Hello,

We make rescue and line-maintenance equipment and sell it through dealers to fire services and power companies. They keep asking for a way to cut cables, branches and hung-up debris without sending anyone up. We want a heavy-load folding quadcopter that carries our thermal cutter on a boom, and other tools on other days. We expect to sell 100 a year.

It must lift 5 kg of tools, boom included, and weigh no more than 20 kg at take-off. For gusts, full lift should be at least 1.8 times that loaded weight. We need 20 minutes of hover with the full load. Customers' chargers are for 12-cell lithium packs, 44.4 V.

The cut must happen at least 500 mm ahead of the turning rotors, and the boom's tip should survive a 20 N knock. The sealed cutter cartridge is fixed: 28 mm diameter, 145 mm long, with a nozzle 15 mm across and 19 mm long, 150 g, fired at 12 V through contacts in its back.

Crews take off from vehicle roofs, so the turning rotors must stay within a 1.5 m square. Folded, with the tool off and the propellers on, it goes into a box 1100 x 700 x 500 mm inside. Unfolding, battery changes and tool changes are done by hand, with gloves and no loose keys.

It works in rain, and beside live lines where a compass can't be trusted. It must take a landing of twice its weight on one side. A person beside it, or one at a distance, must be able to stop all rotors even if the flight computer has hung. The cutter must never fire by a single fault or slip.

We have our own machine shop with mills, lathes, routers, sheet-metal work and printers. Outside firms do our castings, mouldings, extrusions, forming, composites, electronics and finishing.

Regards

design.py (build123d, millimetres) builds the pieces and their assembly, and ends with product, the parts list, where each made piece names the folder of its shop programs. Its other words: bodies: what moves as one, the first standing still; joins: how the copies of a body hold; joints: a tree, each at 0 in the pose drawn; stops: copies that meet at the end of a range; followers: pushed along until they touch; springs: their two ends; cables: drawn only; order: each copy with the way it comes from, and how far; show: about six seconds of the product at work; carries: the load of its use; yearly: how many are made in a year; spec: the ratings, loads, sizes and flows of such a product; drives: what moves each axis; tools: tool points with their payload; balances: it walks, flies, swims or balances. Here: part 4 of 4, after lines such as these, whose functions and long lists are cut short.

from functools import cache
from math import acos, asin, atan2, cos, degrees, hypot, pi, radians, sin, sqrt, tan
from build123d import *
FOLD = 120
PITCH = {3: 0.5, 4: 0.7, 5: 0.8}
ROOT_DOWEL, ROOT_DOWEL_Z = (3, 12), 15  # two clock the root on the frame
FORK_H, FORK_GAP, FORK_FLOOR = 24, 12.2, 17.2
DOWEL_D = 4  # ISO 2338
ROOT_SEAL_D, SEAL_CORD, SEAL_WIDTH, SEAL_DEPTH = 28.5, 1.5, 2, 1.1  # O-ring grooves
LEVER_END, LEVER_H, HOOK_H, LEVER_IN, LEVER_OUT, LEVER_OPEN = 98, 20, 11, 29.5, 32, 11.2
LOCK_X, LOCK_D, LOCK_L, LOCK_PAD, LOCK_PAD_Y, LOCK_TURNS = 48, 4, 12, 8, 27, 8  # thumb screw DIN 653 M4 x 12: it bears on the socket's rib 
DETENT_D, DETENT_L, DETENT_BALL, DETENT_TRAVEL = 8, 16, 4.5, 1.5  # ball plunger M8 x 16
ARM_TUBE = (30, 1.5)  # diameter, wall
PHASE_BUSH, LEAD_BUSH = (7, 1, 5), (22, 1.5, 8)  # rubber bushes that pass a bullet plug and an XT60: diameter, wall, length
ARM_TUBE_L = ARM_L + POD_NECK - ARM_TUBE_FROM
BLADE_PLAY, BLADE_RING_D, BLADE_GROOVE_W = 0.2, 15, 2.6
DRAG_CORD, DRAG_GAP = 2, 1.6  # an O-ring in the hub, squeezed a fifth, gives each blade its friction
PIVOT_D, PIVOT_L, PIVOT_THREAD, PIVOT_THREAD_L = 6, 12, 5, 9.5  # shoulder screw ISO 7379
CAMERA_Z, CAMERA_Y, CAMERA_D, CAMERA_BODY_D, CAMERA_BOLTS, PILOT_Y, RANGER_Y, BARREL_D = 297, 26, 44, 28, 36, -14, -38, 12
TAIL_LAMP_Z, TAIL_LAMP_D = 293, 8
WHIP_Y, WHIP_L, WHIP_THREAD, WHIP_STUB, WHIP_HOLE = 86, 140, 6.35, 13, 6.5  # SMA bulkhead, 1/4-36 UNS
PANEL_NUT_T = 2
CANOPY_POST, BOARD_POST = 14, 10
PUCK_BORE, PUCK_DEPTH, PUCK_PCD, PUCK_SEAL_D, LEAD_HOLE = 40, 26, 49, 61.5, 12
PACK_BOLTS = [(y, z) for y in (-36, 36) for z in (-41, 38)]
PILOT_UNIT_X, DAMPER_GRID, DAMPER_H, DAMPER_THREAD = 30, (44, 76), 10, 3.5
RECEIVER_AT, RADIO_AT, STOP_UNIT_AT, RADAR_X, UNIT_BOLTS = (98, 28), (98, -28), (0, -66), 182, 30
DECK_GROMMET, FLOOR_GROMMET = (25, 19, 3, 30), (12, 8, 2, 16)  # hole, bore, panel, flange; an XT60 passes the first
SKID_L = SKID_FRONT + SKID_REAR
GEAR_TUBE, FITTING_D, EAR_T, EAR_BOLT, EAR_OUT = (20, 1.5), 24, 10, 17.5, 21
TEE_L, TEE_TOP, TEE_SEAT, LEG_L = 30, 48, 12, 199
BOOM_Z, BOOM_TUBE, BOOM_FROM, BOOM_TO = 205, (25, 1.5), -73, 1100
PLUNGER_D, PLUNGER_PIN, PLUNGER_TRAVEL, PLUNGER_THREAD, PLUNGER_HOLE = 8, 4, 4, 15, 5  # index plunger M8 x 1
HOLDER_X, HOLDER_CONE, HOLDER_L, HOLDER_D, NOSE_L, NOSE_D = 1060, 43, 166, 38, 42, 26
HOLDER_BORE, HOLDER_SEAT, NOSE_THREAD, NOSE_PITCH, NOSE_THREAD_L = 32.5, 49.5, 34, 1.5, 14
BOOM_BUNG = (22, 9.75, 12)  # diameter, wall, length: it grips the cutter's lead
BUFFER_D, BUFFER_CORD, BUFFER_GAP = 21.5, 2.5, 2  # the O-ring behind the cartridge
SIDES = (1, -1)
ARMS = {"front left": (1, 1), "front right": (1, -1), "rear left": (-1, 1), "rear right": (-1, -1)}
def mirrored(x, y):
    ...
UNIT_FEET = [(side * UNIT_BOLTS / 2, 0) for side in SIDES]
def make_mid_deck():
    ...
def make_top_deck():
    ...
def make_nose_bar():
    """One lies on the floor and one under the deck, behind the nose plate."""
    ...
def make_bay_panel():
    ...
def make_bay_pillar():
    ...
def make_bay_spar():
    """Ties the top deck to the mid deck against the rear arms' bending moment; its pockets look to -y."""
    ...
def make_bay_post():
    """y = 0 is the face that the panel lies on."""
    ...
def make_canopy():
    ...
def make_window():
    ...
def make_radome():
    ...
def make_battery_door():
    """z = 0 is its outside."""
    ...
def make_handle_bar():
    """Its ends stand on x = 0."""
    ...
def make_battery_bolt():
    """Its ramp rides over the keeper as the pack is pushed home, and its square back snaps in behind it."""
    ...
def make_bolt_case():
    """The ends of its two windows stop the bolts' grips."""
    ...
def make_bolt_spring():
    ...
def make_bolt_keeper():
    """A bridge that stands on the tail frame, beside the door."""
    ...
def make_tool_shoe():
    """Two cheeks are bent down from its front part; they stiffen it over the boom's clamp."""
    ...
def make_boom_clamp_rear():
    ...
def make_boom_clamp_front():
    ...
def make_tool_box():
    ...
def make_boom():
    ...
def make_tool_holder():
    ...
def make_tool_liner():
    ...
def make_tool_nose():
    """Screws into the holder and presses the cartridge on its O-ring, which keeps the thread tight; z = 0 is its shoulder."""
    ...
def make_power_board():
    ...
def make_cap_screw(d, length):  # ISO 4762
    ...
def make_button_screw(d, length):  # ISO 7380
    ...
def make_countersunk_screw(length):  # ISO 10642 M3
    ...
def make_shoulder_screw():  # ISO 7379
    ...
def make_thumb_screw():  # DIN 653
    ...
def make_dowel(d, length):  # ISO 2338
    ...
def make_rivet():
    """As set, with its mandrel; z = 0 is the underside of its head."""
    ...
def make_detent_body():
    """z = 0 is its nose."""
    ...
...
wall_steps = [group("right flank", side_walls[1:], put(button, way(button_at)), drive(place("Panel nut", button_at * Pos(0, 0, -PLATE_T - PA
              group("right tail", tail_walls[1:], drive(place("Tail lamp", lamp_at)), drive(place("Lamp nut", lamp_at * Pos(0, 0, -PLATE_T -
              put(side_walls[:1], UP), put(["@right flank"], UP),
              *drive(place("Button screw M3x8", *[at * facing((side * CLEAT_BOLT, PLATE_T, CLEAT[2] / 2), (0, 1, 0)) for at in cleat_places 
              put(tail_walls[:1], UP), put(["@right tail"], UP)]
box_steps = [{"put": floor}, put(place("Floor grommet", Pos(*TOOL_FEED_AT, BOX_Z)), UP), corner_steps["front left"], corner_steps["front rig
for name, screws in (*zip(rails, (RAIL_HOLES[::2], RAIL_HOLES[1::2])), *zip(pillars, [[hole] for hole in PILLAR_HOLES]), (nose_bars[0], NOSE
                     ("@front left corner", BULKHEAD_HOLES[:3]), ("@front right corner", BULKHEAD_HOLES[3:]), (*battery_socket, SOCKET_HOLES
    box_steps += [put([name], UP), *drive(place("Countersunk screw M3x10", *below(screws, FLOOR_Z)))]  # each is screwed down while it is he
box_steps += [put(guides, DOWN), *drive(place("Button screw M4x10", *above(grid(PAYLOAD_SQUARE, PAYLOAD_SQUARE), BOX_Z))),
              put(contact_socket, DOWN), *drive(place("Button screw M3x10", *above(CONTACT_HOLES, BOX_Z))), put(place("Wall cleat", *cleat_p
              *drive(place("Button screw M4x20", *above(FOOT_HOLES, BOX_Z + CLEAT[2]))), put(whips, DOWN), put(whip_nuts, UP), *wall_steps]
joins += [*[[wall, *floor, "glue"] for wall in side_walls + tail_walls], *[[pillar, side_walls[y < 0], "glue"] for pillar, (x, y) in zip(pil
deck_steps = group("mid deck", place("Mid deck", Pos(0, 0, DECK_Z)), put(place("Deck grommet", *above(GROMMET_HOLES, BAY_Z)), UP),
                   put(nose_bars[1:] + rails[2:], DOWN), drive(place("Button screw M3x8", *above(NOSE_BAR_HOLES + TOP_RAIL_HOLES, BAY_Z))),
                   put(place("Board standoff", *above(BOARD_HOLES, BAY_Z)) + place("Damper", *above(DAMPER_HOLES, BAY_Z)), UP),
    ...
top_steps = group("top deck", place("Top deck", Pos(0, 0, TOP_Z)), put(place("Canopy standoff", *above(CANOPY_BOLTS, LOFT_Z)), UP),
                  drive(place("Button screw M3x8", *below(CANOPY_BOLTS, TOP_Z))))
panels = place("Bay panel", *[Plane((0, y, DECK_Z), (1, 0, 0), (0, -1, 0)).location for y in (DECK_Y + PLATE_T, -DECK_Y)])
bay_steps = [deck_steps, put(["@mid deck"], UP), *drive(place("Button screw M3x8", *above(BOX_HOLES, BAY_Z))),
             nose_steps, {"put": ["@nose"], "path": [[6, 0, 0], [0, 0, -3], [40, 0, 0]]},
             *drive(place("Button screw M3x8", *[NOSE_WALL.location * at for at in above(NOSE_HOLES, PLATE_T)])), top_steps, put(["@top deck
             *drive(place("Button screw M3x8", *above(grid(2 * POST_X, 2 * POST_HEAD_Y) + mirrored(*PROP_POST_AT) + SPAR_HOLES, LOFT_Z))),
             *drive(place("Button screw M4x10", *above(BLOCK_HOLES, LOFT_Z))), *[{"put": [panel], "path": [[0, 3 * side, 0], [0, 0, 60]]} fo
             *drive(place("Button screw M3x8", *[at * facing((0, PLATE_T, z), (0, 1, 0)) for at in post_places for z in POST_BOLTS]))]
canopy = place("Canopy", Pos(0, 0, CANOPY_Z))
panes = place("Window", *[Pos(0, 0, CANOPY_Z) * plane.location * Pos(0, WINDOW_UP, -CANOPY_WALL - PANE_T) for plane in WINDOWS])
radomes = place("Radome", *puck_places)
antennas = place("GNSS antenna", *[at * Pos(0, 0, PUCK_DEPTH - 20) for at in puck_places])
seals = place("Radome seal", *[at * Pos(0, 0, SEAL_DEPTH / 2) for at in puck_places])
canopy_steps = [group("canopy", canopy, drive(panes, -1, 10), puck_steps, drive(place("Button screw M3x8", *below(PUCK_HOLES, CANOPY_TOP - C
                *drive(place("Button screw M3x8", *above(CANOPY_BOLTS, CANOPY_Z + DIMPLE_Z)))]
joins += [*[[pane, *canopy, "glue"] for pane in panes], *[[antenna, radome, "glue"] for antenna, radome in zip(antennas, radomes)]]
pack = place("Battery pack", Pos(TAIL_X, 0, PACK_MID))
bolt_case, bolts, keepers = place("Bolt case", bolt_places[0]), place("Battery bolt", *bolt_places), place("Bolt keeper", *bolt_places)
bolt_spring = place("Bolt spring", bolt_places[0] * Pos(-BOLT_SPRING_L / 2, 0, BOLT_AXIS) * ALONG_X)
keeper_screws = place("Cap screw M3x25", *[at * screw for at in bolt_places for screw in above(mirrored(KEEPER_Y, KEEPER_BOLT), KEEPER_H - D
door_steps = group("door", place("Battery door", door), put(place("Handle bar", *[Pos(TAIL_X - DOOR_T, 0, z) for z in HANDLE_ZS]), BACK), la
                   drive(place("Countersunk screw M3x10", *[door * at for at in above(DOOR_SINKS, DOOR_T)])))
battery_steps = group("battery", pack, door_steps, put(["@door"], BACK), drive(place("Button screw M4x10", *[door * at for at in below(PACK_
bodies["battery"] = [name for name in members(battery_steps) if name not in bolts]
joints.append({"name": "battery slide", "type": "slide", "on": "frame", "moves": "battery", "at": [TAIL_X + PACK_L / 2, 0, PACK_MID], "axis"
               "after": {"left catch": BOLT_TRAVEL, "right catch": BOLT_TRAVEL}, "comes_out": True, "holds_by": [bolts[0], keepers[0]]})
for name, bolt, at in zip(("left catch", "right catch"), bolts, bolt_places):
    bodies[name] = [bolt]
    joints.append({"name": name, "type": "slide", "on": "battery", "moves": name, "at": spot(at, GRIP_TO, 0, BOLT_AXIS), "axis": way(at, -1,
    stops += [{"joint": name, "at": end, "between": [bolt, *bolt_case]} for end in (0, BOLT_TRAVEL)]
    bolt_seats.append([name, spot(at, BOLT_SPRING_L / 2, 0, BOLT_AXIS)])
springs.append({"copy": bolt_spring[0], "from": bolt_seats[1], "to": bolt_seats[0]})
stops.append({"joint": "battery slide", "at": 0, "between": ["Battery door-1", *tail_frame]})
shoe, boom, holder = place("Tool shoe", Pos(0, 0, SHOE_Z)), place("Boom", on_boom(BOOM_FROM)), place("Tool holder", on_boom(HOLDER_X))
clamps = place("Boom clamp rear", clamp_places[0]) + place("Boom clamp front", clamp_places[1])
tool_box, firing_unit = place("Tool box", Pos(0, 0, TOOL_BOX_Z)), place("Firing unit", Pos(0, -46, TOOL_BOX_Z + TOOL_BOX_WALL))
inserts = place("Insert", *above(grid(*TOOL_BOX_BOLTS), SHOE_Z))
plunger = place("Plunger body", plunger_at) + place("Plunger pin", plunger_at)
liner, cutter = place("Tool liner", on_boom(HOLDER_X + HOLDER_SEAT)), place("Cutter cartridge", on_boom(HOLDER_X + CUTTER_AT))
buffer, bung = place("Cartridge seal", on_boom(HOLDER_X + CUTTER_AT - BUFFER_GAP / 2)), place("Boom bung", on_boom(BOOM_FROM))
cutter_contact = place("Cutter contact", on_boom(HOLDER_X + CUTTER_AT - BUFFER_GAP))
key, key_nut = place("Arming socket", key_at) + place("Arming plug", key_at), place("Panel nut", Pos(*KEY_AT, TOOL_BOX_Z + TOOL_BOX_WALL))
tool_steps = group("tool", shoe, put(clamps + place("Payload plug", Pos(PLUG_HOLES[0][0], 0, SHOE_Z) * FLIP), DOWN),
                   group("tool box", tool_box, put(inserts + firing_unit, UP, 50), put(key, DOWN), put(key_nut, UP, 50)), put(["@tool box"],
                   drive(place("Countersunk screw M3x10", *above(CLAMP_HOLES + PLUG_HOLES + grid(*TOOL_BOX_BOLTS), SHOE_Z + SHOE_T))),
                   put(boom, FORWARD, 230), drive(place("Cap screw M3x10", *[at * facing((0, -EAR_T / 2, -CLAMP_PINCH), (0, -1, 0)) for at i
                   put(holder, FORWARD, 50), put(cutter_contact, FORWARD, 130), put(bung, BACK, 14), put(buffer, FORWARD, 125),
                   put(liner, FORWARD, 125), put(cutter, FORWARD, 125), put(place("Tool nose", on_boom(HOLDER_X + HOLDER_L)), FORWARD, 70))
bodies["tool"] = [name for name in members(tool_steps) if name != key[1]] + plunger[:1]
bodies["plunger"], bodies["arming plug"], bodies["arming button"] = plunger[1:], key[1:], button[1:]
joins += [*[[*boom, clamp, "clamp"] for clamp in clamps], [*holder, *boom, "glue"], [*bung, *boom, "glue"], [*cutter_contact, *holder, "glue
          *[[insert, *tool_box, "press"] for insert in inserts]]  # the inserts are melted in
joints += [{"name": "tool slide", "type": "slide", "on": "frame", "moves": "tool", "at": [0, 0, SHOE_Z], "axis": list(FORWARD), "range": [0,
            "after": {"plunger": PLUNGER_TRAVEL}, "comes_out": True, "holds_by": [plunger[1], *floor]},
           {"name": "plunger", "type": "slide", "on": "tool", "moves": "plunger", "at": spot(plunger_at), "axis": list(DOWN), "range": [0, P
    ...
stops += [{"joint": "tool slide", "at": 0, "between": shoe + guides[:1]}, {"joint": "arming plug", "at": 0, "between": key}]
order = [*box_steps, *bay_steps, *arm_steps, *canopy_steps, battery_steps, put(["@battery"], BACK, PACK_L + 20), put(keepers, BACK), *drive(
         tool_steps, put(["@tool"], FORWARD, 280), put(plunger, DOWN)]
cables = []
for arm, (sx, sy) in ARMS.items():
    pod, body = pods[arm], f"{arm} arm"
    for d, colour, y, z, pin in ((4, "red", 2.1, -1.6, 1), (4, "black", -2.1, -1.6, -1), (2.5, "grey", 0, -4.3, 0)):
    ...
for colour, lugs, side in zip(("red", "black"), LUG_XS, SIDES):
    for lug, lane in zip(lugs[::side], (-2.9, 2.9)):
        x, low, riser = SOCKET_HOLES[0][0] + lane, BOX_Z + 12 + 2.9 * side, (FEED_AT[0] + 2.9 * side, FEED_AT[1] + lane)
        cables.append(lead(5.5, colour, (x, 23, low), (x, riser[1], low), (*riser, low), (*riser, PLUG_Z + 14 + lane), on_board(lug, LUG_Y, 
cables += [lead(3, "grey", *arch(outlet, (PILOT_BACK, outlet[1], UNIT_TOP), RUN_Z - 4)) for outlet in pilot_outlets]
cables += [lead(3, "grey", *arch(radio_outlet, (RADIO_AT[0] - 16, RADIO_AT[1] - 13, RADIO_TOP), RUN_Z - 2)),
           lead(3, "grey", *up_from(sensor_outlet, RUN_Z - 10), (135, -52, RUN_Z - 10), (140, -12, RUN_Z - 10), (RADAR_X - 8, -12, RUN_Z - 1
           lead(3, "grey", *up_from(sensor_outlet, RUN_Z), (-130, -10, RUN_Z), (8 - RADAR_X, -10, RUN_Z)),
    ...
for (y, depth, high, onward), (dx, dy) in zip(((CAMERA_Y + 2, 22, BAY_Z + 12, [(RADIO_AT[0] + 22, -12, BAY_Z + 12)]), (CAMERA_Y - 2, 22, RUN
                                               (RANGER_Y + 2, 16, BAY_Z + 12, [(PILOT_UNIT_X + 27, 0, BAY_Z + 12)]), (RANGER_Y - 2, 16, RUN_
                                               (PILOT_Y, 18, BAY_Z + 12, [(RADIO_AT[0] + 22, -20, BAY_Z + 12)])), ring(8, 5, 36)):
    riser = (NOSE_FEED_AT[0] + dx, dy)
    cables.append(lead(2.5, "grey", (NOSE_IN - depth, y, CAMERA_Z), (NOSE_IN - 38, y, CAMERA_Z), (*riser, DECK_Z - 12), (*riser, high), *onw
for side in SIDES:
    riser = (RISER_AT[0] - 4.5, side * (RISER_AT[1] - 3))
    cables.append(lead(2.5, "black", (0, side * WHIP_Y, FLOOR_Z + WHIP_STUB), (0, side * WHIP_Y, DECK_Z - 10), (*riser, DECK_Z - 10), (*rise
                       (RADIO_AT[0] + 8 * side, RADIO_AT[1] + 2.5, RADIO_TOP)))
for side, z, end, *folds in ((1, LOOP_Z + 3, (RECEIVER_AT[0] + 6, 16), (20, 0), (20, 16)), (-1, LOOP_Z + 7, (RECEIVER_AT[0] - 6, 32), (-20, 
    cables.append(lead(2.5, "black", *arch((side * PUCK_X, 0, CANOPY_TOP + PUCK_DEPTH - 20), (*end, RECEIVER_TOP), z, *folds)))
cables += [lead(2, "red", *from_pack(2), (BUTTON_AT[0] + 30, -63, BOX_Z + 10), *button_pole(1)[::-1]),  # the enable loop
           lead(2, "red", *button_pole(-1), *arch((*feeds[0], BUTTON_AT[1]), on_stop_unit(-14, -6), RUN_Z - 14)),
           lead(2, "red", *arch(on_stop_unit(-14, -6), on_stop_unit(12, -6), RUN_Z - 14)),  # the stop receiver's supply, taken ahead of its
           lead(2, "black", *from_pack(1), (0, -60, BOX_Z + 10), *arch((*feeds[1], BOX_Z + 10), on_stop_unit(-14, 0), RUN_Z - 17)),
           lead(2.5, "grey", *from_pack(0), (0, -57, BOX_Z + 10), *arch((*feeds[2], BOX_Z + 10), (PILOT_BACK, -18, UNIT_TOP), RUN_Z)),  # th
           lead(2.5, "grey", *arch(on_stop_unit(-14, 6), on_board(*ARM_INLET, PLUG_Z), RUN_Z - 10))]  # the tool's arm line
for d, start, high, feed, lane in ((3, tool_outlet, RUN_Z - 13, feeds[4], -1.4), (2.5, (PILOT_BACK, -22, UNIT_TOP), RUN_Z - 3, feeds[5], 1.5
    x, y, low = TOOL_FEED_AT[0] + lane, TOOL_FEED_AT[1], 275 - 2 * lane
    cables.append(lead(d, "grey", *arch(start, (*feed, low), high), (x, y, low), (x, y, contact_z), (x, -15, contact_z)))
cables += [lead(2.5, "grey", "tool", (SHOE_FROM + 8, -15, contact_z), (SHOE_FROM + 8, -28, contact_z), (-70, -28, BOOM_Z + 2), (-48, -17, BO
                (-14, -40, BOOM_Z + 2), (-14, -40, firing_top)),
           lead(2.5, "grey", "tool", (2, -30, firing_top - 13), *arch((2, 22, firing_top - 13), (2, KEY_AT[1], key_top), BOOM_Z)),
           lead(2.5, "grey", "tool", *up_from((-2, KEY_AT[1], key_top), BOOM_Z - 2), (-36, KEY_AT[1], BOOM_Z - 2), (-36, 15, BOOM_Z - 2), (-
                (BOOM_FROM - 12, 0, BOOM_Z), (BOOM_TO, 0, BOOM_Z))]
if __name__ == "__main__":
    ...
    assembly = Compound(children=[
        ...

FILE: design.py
        *[at * make_pilot_camera() for at in PLACES["Pilot camera"]],  # Pilot camera
        *[at * make_nose_bar() for at in PLACES["Nose bar"]],  # Nose bar
        *[at * make_mid_deck() for at in PLACES["Mid deck"]],  # Mid deck
        *[at * make_damper() for at in PLACES["Damper"]],  # Damper
        *[at * make_radio() for at in PLACES["Radio"]],  # Radio
        *[at * make_radar() for at in PLACES["Radar"]],  # Radar
        *[at * make_power_board() for at in PLACES["Power board"]],  # Power board
        *[at * make_flight_controller() for at in PLACES["Flight controller"]],  # Flight controller
        *[at * make_bay_post() for at in PLACES["Bay post"]],  # Bay post
        *[at * make_bay_pillar() for at in PLACES["Bay pillar"]],  # Bay pillar
        *[at * make_bay_spar() for at in PLACES["Bay spar"]],  # Bay spar
        *[at * make_top_deck() for at in PLACES["Top deck"]],  # Top deck
        *[at * make_bay_panel() for at in PLACES["Bay panel"]],  # Bay panel
        *[at * make_canopy() for at in PLACES["Canopy"]],  # Canopy
        *[at * make_window() for at in PLACES["Window"]],  # Window
        *[at * make_radome() for at in PLACES["Radome"]],  # Radome
        *[at * make_gnss_antenna() for at in PLACES["GNSS antenna"]],  # GNSS antenna
        *[at * make_battery_pack() for at in PLACES["Battery pack"]],  # Battery pack
        *[at * make_battery_door() for at in PLACES["Battery door"]],  # Battery door
        *[at * make_handle_bar() for at in PLACES["Handle bar"]],  # Handle bar
        *[at * make_bolt_case() for at in PLACES["Bolt case"]],  # Bolt case
        *[at * make_battery_bolt() for at in PLACES["Battery bolt"]],  # Battery bolt
        *[at * make_bolt_spring() for at in PLACES["Bolt spring"]],  # Bolt spring
        *[at * make_bolt_keeper() for at in PLACES["Bolt keeper"]],  # Bolt keeper
        *[at * make_tool_shoe() for at in PLACES["Tool shoe"]],  # Tool shoe
        *[at * make_boom() for at in PLACES["Boom"]],  # Boom
        *[at * make_tool_holder() for at in PLACES["Tool holder"]],  # Tool holder
        *[at * make_boom_clamp_rear() for at in PLACES["Boom clamp rear"]],  # Boom clamp rear
        *[at * make_boom_clamp_front() for at in PLACES["Boom clamp front"]],  # Boom clamp front
        *[at * make_tool_box() for at in PLACES["Tool box"]],  # Tool box
        *[at * make_firing_unit() for at in PLACES["Firing unit"]],  # Firing unit
        *[at * make_insert() for at in PLACES["Insert"]],  # Insert
        *[at * make_plunger_body() for at in PLACES["Plunger body"]],  # Plunger body
        *[at * make_plunger_pin() for at in PLACES["Plunger pin"]],  # Plunger pin
        *[at * make_tool_liner() for at in PLACES["Tool liner"]],  # Tool liner
        *[at * make_tool_nose() for at in PLACES["Tool nose"]],  # Tool nose
        *[at * make_cap_screw(4, 12) for at in PLACES["Cap screw M4x12"]],  # Cap screw M4x12
        *[at * make_dowel(DOWEL_D, FORK_H) for at in PLACES["Catch pin"]],  # Catch pin
        *[at * make_o_ring(ROOT_SEAL_D, SEAL_CORD) for at in PLACES["Root seal"]],  # Root seal
        *[at * make_bearing_outer() for at in PLACES["Bearing outer ring"]],  # Bearing outer ring
        *[at * make_bearing_inner() for at in PLACES["Bearing inner ring"]],  # Bearing inner ring
        *[at * make_button_screw(4, 10) for at in PLACES["Button screw M4x10"]],  # Button screw M4x10
        *[at * make_cap_screw(3, 25) for at in PLACES["Cap screw M3x25"]],  # Cap screw M3x25
        *[at * make_o_ring(BLADE_RING_D, DRAG_CORD) for at in PLACES["Blade ring"]],  # Blade ring
        *[at * make_shoulder_screw() for at in PLACES["Blade pivot"]],  # Blade pivot
        *[at * make_rubber_bush(*LEAD_BUSH) for at in PLACES["Lead bush"]],  # Lead bush
        *[at * make_rubber_bush(*PHASE_BUSH) for at in PLACES["Phase bush"]],  # Phase bush
        *[at * make_button_screw(4, 8) for at in PLACES["Button screw M4x8"]],  # Button screw M4x8
        *[at * make_lamp() for at in PLACES["Position lamp"]],  # Position lamp
        *[at * make_button_screw(3, 8) for at in PLACES["Button screw M3x8"]],  # Button screw M3x8
        *[at * make_cap_screw(3, 10) for at in PLACES["Cap screw M3x10"]],  # Cap screw M3x10
        *[at * make_bush() for at in PLACES["Hinge bush"]],  # Hinge bush
        *[at * make_dowel(DOWEL_D, LEVER_H) for at in PLACES["Lever pin"]],  # Lever pin
        *[at * make_contact_socket() for at in PLACES["Payload socket"]],  # Payload socket
        *[at * make_hexagon(8, PANEL_NUT_T, WHIP_THREAD) for at in PLACES["Antenna nut"]],  # Antenna nut
        *[at * make_button_body() for at in PLACES["Arming button body"]],  # Arming button body
        *[at * make_button_cap() for at in PLACES["Arming button cap"]],  # Arming button cap
        *[at * make_hexagon(14, PANEL_NUT_T, BARREL_D) for at in PLACES["Panel nut"]],  # Panel nut
        *[at * make_grommet(*FLOOR_GROMMET) for at in PLACES["Floor grommet"]],  # Floor grommet

        *[at * make_countersunk_screw(10) for at in PLACES["Countersunk screw M3x10"]],  # Countersunk screw M3x10
        *[at * make_button_screw(3, 10) for at in PLACES["Button screw M3x10"]],  # Button screw M3x10
        *[at * make_grommet(*DECK_GROMMET) for at in PLACES["Deck grommet"]],  # Deck grommet
        *[at * make_hexagon(5.5, BOARD_POST, 3) for at in PLACES["Board standoff"]],  # Board standoff
        *[at * make_receiver() for at in PLACES["RTK receiver"]],  # RTK receiver
        *[at * make_button_screw(3, 6) for at in PLACES["Button screw M3x6"]],  # Button screw M3x6
        *[at * make_hexagon(5.5, CANOPY_POST, 3) for at in PLACES["Canopy standoff"]],  # Canopy standoff
        *[at * make_o_ring(PUCK_SEAL_D, SEAL_CORD) for at in PLACES["Radome seal"]],  # Radome seal
        *[at * make_cutter() for at in PLACES["Cutter cartridge"]],  # Cutter cartridge
        *[at * make_o_ring(BUFFER_D, BUFFER_CORD) for at in PLACES["Cartridge seal"]],  # Cartridge seal
        *[at * make_rubber_bush(*BOOM_BUNG) for at in PLACES["Boom bung"]],  # Boom bung
        *[at * make_contact_plug() for at in PLACES["Payload plug"]],  # Payload plug
        *[at * make_dowel(*ROOT_DOWEL) for at in PLACES["Root dowel"]],  # Root dowel
        *[at * make_detent_body() for at in PLACES["Detent body"]],  # Detent body
        *[at * make_detent_ball() for at in PLACES["Detent ball"]],  # Detent ball
        *[at * make_rivet() for at in PLACES["Arm rivet"]],  # Arm rivet
        *[at * make_thumb_screw() for at in PLACES["Lock screw"]],  # Lock screw
        *[at * make_rangefinder() for at in PLACES["Rangefinder"]],  # Rangefinder
        *[at * make_tail_lamp() for at in PLACES["Tail lamp"]],  # Tail lamp
        *[at * make_hexagon(10, PANEL_NUT_T, TAIL_LAMP_D) for at in PLACES["Lamp nut"]],  # Lamp nut
        *[at * make_stop_unit() for at in PLACES["Stop receiver"]],  # Stop receiver
        *[at * make_cutter_contact() for at in PLACES["Cutter contact"]],  # Cutter contact
        *[at * make_key_socket() for at in PLACES["Arming socket"]],  # Arming socket
        *[at * make_key_plug() for at in PLACES["Arming plug"]],  # Arming plug
        *[at * make_button_screw(4, 20) for at in PLACES["Button screw M4x20"]],  # Button screw M4x20
        *[at * make_button_screw(3, 5) for at in PLACES["Button screw M3x5"]],  # Button screw M3x5
    ])


def made(material, finish, *names, **more):
    return {name: {"folder": name.lower().replace(" ", "_"), "material": material, "finish": finish, **more} for name in names}


def unit(what, material, finish, grams, *threads, **more):
    return {"bought": what, "material": material, "finish": finish, "grams": grams, **({"threads": list(threads)} if threads else {}), **more}


def thread(d, start, end, pitch=None, male=False):
    return {"male": male, "d": d, "pitch": pitch or PITCH[d], "from": list(start), "to": list(end)}


def carbon_tube(diameter, wall, length):
    return unit(f"roll-wrapped carbon fibre tube {diameter} x {diameter - 2 * wall:g}, ground outside, {length} long", "carbon fibre epoxy", "#232324 plastic", round(pi * (diameter - wall) * wall * length * 1.55e-3))


def tapped(points, depth=8):
    return [thread(3, (x, y, 0), (x, y, depth)) for x, y in points]


ANODISED = "black anodised"
CARBON = "phenolic laminate"
MOTOR = "frameless brushless outrunner motor 6215, 170 KV, 24N28P, 44 V 1700 W"
MOTOR_BEARING = "sealed ball bearing 6900-2RS, 10 x 22 x 6"
PLUNGER = "index plunger M8x1, pin 4, travel 4, no rest position"
DETENT = "stainless ball plunger M8 x 16, heavy spring, 36 to 60 N, ball 4.5, travel 1.5, with thread lock"
BUTTON = "sealed latching push button, M12 barrel, 60 V 1 A"
KEY = "push-pull arming plug and its panel socket, M12 barrel, 24 V 3 A, which shorts the load while the plug is out"
SMA_PITCH = round(25.4 / 36, 3)
NOSE_THREADS = [(0, 0, -NOSE_THREAD_L), (0, 0, -2.5)], [(0, 0, HOLDER_L - NOSE_THREAD_L - 2), (0, 0, HOLDER_L)]

product = {
    "name": "Heavy-load folding quadcopter with cutter boom",
    "yearly": 100,
    "pieces": {
        **made(CARBON, "#232324 plastic", "Floor", "Mid deck", "Top deck", "Side wall", "Side wall right", "Tail wall", "Tail wall right", "Nose plate"),
        **made(CARBON, "#2c2c2d plastic", "Bay panel"),
        **made("aluminium 7075-T6", ANODISED, "Arm root", "Arm socket", "Latch lever", "Propeller hub"),
        **made("aluminium 6061-T6", ANODISED, "Bulkhead left", "Bulkhead right", "Root block", "Tail frame", "Box pillar", "Bay pillar", "Bay post", "Bay spar", "Wall cleat", "Nose bar", "Hub plate",
               "Skid tee", "Leg socket", "Payload guide", "Boom clamp rear", "Boom clamp front", "Bolt case", "Bolt keeper", "Battery door"),
        **made("aluminium 6061-T6", ANODISED, "Tool holder", threads=[thread(NOSE_THREAD, *NOSE_THREADS[1], NOSE_PITCH)]),
        **made("aluminium 6061-T6", ANODISED, "Tool nose", threads=[thread(NOSE_THREAD, *NOSE_THREADS[0], NOSE_PITCH, male=True)]),
        **made("aluminium 5052-H32", ANODISED, "Handle bar", "Tool shoe"),
        **made("aluminium 6061-T6", "aluminium", "Motor pod", "Pod cover", "Stator carrier", "Rotor bell"),
        **made("stainless steel 303", "stainless steel", "Rotor shaft", "Bearing spacer", "Thrust collar", "Shaft retainer"),
        **made("stainless steel 420", "stainless steel", "Hinge pin"),
        **made("stainless steel 304", "stainless steel", "Latch spring", "Bolt spring"),
        **made("brass C360", "brass", "Blade bush"),
        **made("PA6-GF30", "#5e5f61 plastic", "Blade CW", "Blade CCW"),
        **made("ASA", "#fb7a1e plastic", "Canopy"),
        **made("PC", "#303032 plastic", "Window"),
        **made("ASA", "#3c3c3e plastic", "Radome"),
        **made("ASA", "#232324 plastic", "Tool box"),
        **made("acetal (POM)", "black plastic", "Battery rail", "Battery bolt", "Blade shim"),
        **made("PTFE", "white plastic", "Tool liner"),
        **made("foam", "#262626 rubber", "Skid pad"),
        **made("FR4", "green", "Power board"),
        # These screws are stainless, blackened if button-headed or countersunk; every one in metal has threadlocker, though joins names only the rotors'
        **{name: {"bought": {"Cap": "ISO4762", "Button": "ISO7380", "Countersunk": "ISO10642"}[name.split()[0]] + " " + name.split()[-1], "finish": "blackened steel" if name[:3] != "Cap" else "stainless steel"}
           for name in PLACES if " screw M" in name},
        "Catch pin": {"bought": f"ISO2338 4x{FORK_H}"},
        "Lever pin": {"bought": f"ISO2338 4x{LEVER_H}"},
        "Root dowel": {"bought": "ISO2338 {}x{}".format(*ROOT_DOWEL)},
        "E-clip": {"bought": "DIN6799 5"},
        "Blade ring": {"bought": "ORING 13x2"},
        "Insert": {"bought": "INSERT M3x6"},
        "Radome seal": {"bought": "ORING 60x1.5"},
        "Root seal": {"bought": "ORING 27x1.5"},
        "Cartridge seal": {"bought": "ORING 19x2.5"},
        "Arm tube": carbon_tube(*ARM_TUBE, ARM_TUBE_L),
        "Leg": carbon_tube(*GEAR_TUBE, LEG_L),
        "Skid": carbon_tube(*GEAR_TUBE, SKID_L),
        "Boom": carbon_tube(*BOOM_TUBE, BOOM_TO - BOOM_FROM),
        "Arm rivet": unit("blind rivet 4 x 8, dome head, stainless, grip 3 to 5", "stainless steel 304", "stainless steel", 1.3, set=True),
        "Lock screw": unit("knurled thumb screw DIN 653 M4 x 12, with a nylon patch", "stainless steel 303", "blackened steel", 6.3, thread(LOCK_D, (0, 0, 0), (0, 0, -LOCK_L), male=True)),
        "Detent body": unit(DETENT, "stainless steel 303", "stainless steel", 4.4, thread(DETENT_D, (0, 0, 0), (0, 0, -DETENT_L), 1.25, male=True)),
        "Detent ball": unit(DETENT, "hardened stainless steel 440C", "stainless steel", 0.4),
        "Deck grommet": unit("rubber grommet for a 25 mm hole, 25 x 19, 3 mm panel", "rubber", "black rubber", 2.9, flexible=True),
        "Floor grommet": unit("rubber grommet for a 12 mm hole, 12 x 8, 2 mm panel", "rubber", "black rubber", 0.9, flexible=True),
        "Lead bush": unit("silicone cable bush 22 x 19, 8 long", "silicone rubber", "black rubber", 0.9),
        "Phase bush": unit("silicone cable bush 7 x 5, 5 long", "silicone rubber", "black rubber", 0.1),
        "Boom bung": unit("silicone cable bush 22 x 2.5, 12 long", "silicone rubber", "black rubber", 5),
        "Bearing outer ring": unit(MOTOR_BEARING, "bearing steel 100Cr6", "steel", 6.5),
        "Bearing inner ring": unit(MOTOR_BEARING, "bearing steel 100Cr6", "steel", 3),
        "Blade pivot": unit("shoulder screw 6 x 12, M5, ISO 7379, 12.9", "alloy steel 12.9", "blackened steel", 6.4, thread(PIVOT_THREAD, (0, 0, -2.4), (0, 0, -PIVOT_THREAD_L), male=True)),
        "Hinge bush": unit("flanged composite bush 6 x 8 x 4, flange 12", "mild steel strip with sintered bronze and PTFE lining", "tin-plated steel", 1.1),
        "Board standoff": unit("hexagonal aluminium spacer, 10 long, tapped M3 through", "aluminium", "red paint", 0.6, *tapped([(0, 0)], BOARD_POST)),
        "Canopy standoff": unit("hexagonal aluminium spacer, 14 long, tapped M3 through", "aluminium", "red paint", 0.9, *tapped([(0, 0)], CANOPY_POST)),
        "Damper": unit("vibration mount 10 x 10, M3 tapped 3.5 deep at both ends", "rubber between steel inserts", "black rubber", 2, *tapped([(0, 0)], DAMPER_THREAD),
                       thread(3, (0, 0, DAMPER_H), (0, 0, DAMPER_H - DAMPER_THREAD))),
        "Panel nut": unit("thin panel nut M12x0.75, hexagon 14, 2 thick, brass", "nickel brass", "nickel", 1, thread(BARREL_D, (0, 0, 0), (0, 0, PANEL_NUT_T), 0.75)),
        "Lamp nut": unit("thin panel nut M8x0.75, hexagon 10, 2 thick, brass", "nickel brass", "nickel", 0.6, thread(TAIL_LAMP_D, (0, 0, 0), (0, 0, PANEL_NUT_T), 0.75)),
        "Antenna nut": unit("SMA bulkhead nut 1/4-36 UNS, hexagon 8, 2 thick", "nickel brass", "nickel", 0.4, thread(WHIP_THREAD, (0, 0, 0), (0, 0, PANEL_NUT_T), SMA_PITCH)),
        "Plunger body": unit(PLUNGER, "zinc steel", "zinc steel", 6, thread(PLUNGER_D, (0, 0, -1), (0, 0, -PLUNGER_THREAD), 1, male=True)),
        "Plunger pin": unit(PLUNGER, "steel pin, blackened, with a pa6 knob", "black", 6),
        "Arming button body": unit(BUTTON, "stainless steel 304", "blackened steel", 5, thread(BARREL_D, (0, 0, 0), (0, 0, -12), 0.75, male=True)),
        "Arming button cap": unit(BUTTON, "stainless steel 304", "blackened steel", 0.8),
        "Arming socket": unit(KEY, "nickel brass", "nickel", 9, thread(BARREL_D, (0, 0, 0), (0, 0, -12), 0.75, male=True)),
        "Arming plug": unit(KEY, "brass in a pa6 grip", "red plastic", 4),
        "Stator": unit(MOTOR, "electrical steel and copper", "copper", 190),
        "Magnet ring": unit(MOTOR, "steel and NdFeB magnets", "nickel", 71),
        "Speed controller": unit("brushless speed controller, sensorless FOC, potted, 12S 80 A, CAN", "potted board", "black plastic", 45),
        "Position lamp": unit("LED position lamp module 5 V 1 W", "PC", "white plastic", 4),
        "Tail lamp": unit("panel-mount LED status lamp 12 V 0.3 W, M8 barrel", "nickel brass", "blackened steel", 4, thread(TAIL_LAMP_D, (0, 0, 0), (0, 0, -12), 0.75, male=True)),
        "Stop receiver": unit("remote stop radio receiver 12 V 0.5 W, with two stop transmitters, a latching relay that either opens and only both close, and a logic-level arm output", "plastic case", "black plastic", 15, *tapped(UNIT_FEET)),
        "Rangefinder": unit("panel-mount laser rangefinder 12 V 1 W, CAN", "aluminium case", "black plastic", 8, thread(BARREL_D, (0, 0, 0), (0, 0, -12), 0.75, male=True)),
        "Flight controller": unit("flight controller, triple IMU, barometer, compass, 5 V 3 W", "aluminium case", "dark grey paint", 80),
        "RTK receiver": unit("dual-antenna RTK GNSS receiver 5 V 1.5 W", "aluminium case", ANODISED, 40, *tapped(UNIT_FEET)),
        "Radio": unit("control and video radio air unit 12 V 8 W", "aluminium case", ANODISED, 55, *tapped(UNIT_FEET)),
        "Radar": unit("millimetre-wave obstacle radar 77 GHz, 12 V 2 W, CAN", "plastic case", "black plastic", 45, *tapped(mirrored(0, UNIT_BOLTS / 2))),
        "GNSS antenna": unit("multi-band helical GNSS antenna element, active, 5 V 0.2 W, SMA 50 ohm", "ceramic and board", "green plastic", 16),
        "Whip antenna": unit("whip antenna 2.4 GHz, long bulkhead, SMA 50 ohm", "rubber over brass", "black rubber", 14, thread(WHIP_THREAD, (0, 0, 0), (0, 0, WHIP_STUB), SMA_PITCH, male=True)),
        "Tool camera": unit("panel-mount zoom camera 12 V 3 W", "aluminium case", "#2c2c2d plastic", 60,
                            *[thread(3, (0, side * CAMERA_BOLTS / 2, 0), (0, side * CAMERA_BOLTS / 2, 8)) for side in SIDES]),
        "Pilot camera": unit("panel-mount FPV camera 12 V 1 W", "aluminium case", "black plastic", 9, thread(BARREL_D, (0, 0, 0), (0, 0, -12), 0.75, male=True)),
        "Battery pack": unit("lithium battery pack 12S 44.4 V 30 Ah, with BMS protection, thermistor, fuse, high-side solid-state switch with enable input, fused standby output 12 V 0.2 A, CAN", "semi-solid cells in an aluminium case", "#232324 plastic", 5200,
                             *[thread(4, (0, y, z), (10, y, z)) for y, z in PACK_BOLTS]),
        "Battery socket": unit("blind-mate battery connector 60 V 200 A with four signal poles, floating contacts, anti-spark, keyed", "PA6-GF30 and copper", "black plastic", 45, *tapped(mirrored(0, UNIT_BOLTS / 2), 9)),
        "Payload socket": unit("blind-mate connector socket, 6 poles 5 A, floating contacts, keyed", "PA6-GF30 and copper", "black plastic", 8, *tapped(mirrored(0, 10))),
        "Payload plug": unit("blind-mate connector plug, 6 poles 5 A, keyed", "PA6-GF30 and copper", "black plastic", 7, *tapped(mirrored(0, 10), 9)),
        "Firing unit": unit("cutter trigger module 12 V 1 W, with fire input", "potted board", "black plastic", 40),
        "Cutter contact": unit("spring-loaded contact block, 2 poles 5 A", "PBT and gilt brass", "black plastic", 2),
        "Cutter cartridge": unit("sealed thermal cutter cartridge 28 x 145, contacts in its base", "aluminium case, graphite nozzle", "dark grey paint", 150),
    },
    "bodies": bodies,
    "joins": joins,
    "joints": joints,
    "stops": stops,
    "followers": followers,
    "springs": springs,
    "drives": drives,
    "tools": [{"on": "Tool shoe-1", "at": [0, 0, BOOM_Z], "payload_kg": 5}],
    "balances": True,
    "cables": cables,
    "order": order,
    "show": [
        {"move": {f"{arm} spin": 1440 for arm in ARMS}, "seconds": 2.8, "steady": True},
        {"move": {**{joint: -ARMS[arm][0] * angle for arm in ARMS for joint, angle in blade_folds[arm].items()}, **{f"{arm} lock": 360 * LOCK_TURNS for arm in ARMS}}, "seconds": 0.7},
        {"move": {f"{arm} latch": LEVER_OPEN for arm in ARMS}, "seconds": 0.3},
        {"move": {"rear left fold": FOLD, "rear right fold": FOLD}, "seconds": 1.1},
        {"move": {"front left fold": FOLD, "front right fold": FOLD}, "seconds": 1.1},
    ],
    "carries": [{"on": ["Tool shoe-1"], "newtons": 50}],
    "spec": {"grams": 14000, "volts": 44.4, "watts": 2300, "loads": [{"on": "Motor pod-1", "newtons": 90, "way": list(UP)}]},  # full thrust: twice the take-off weight in all
}
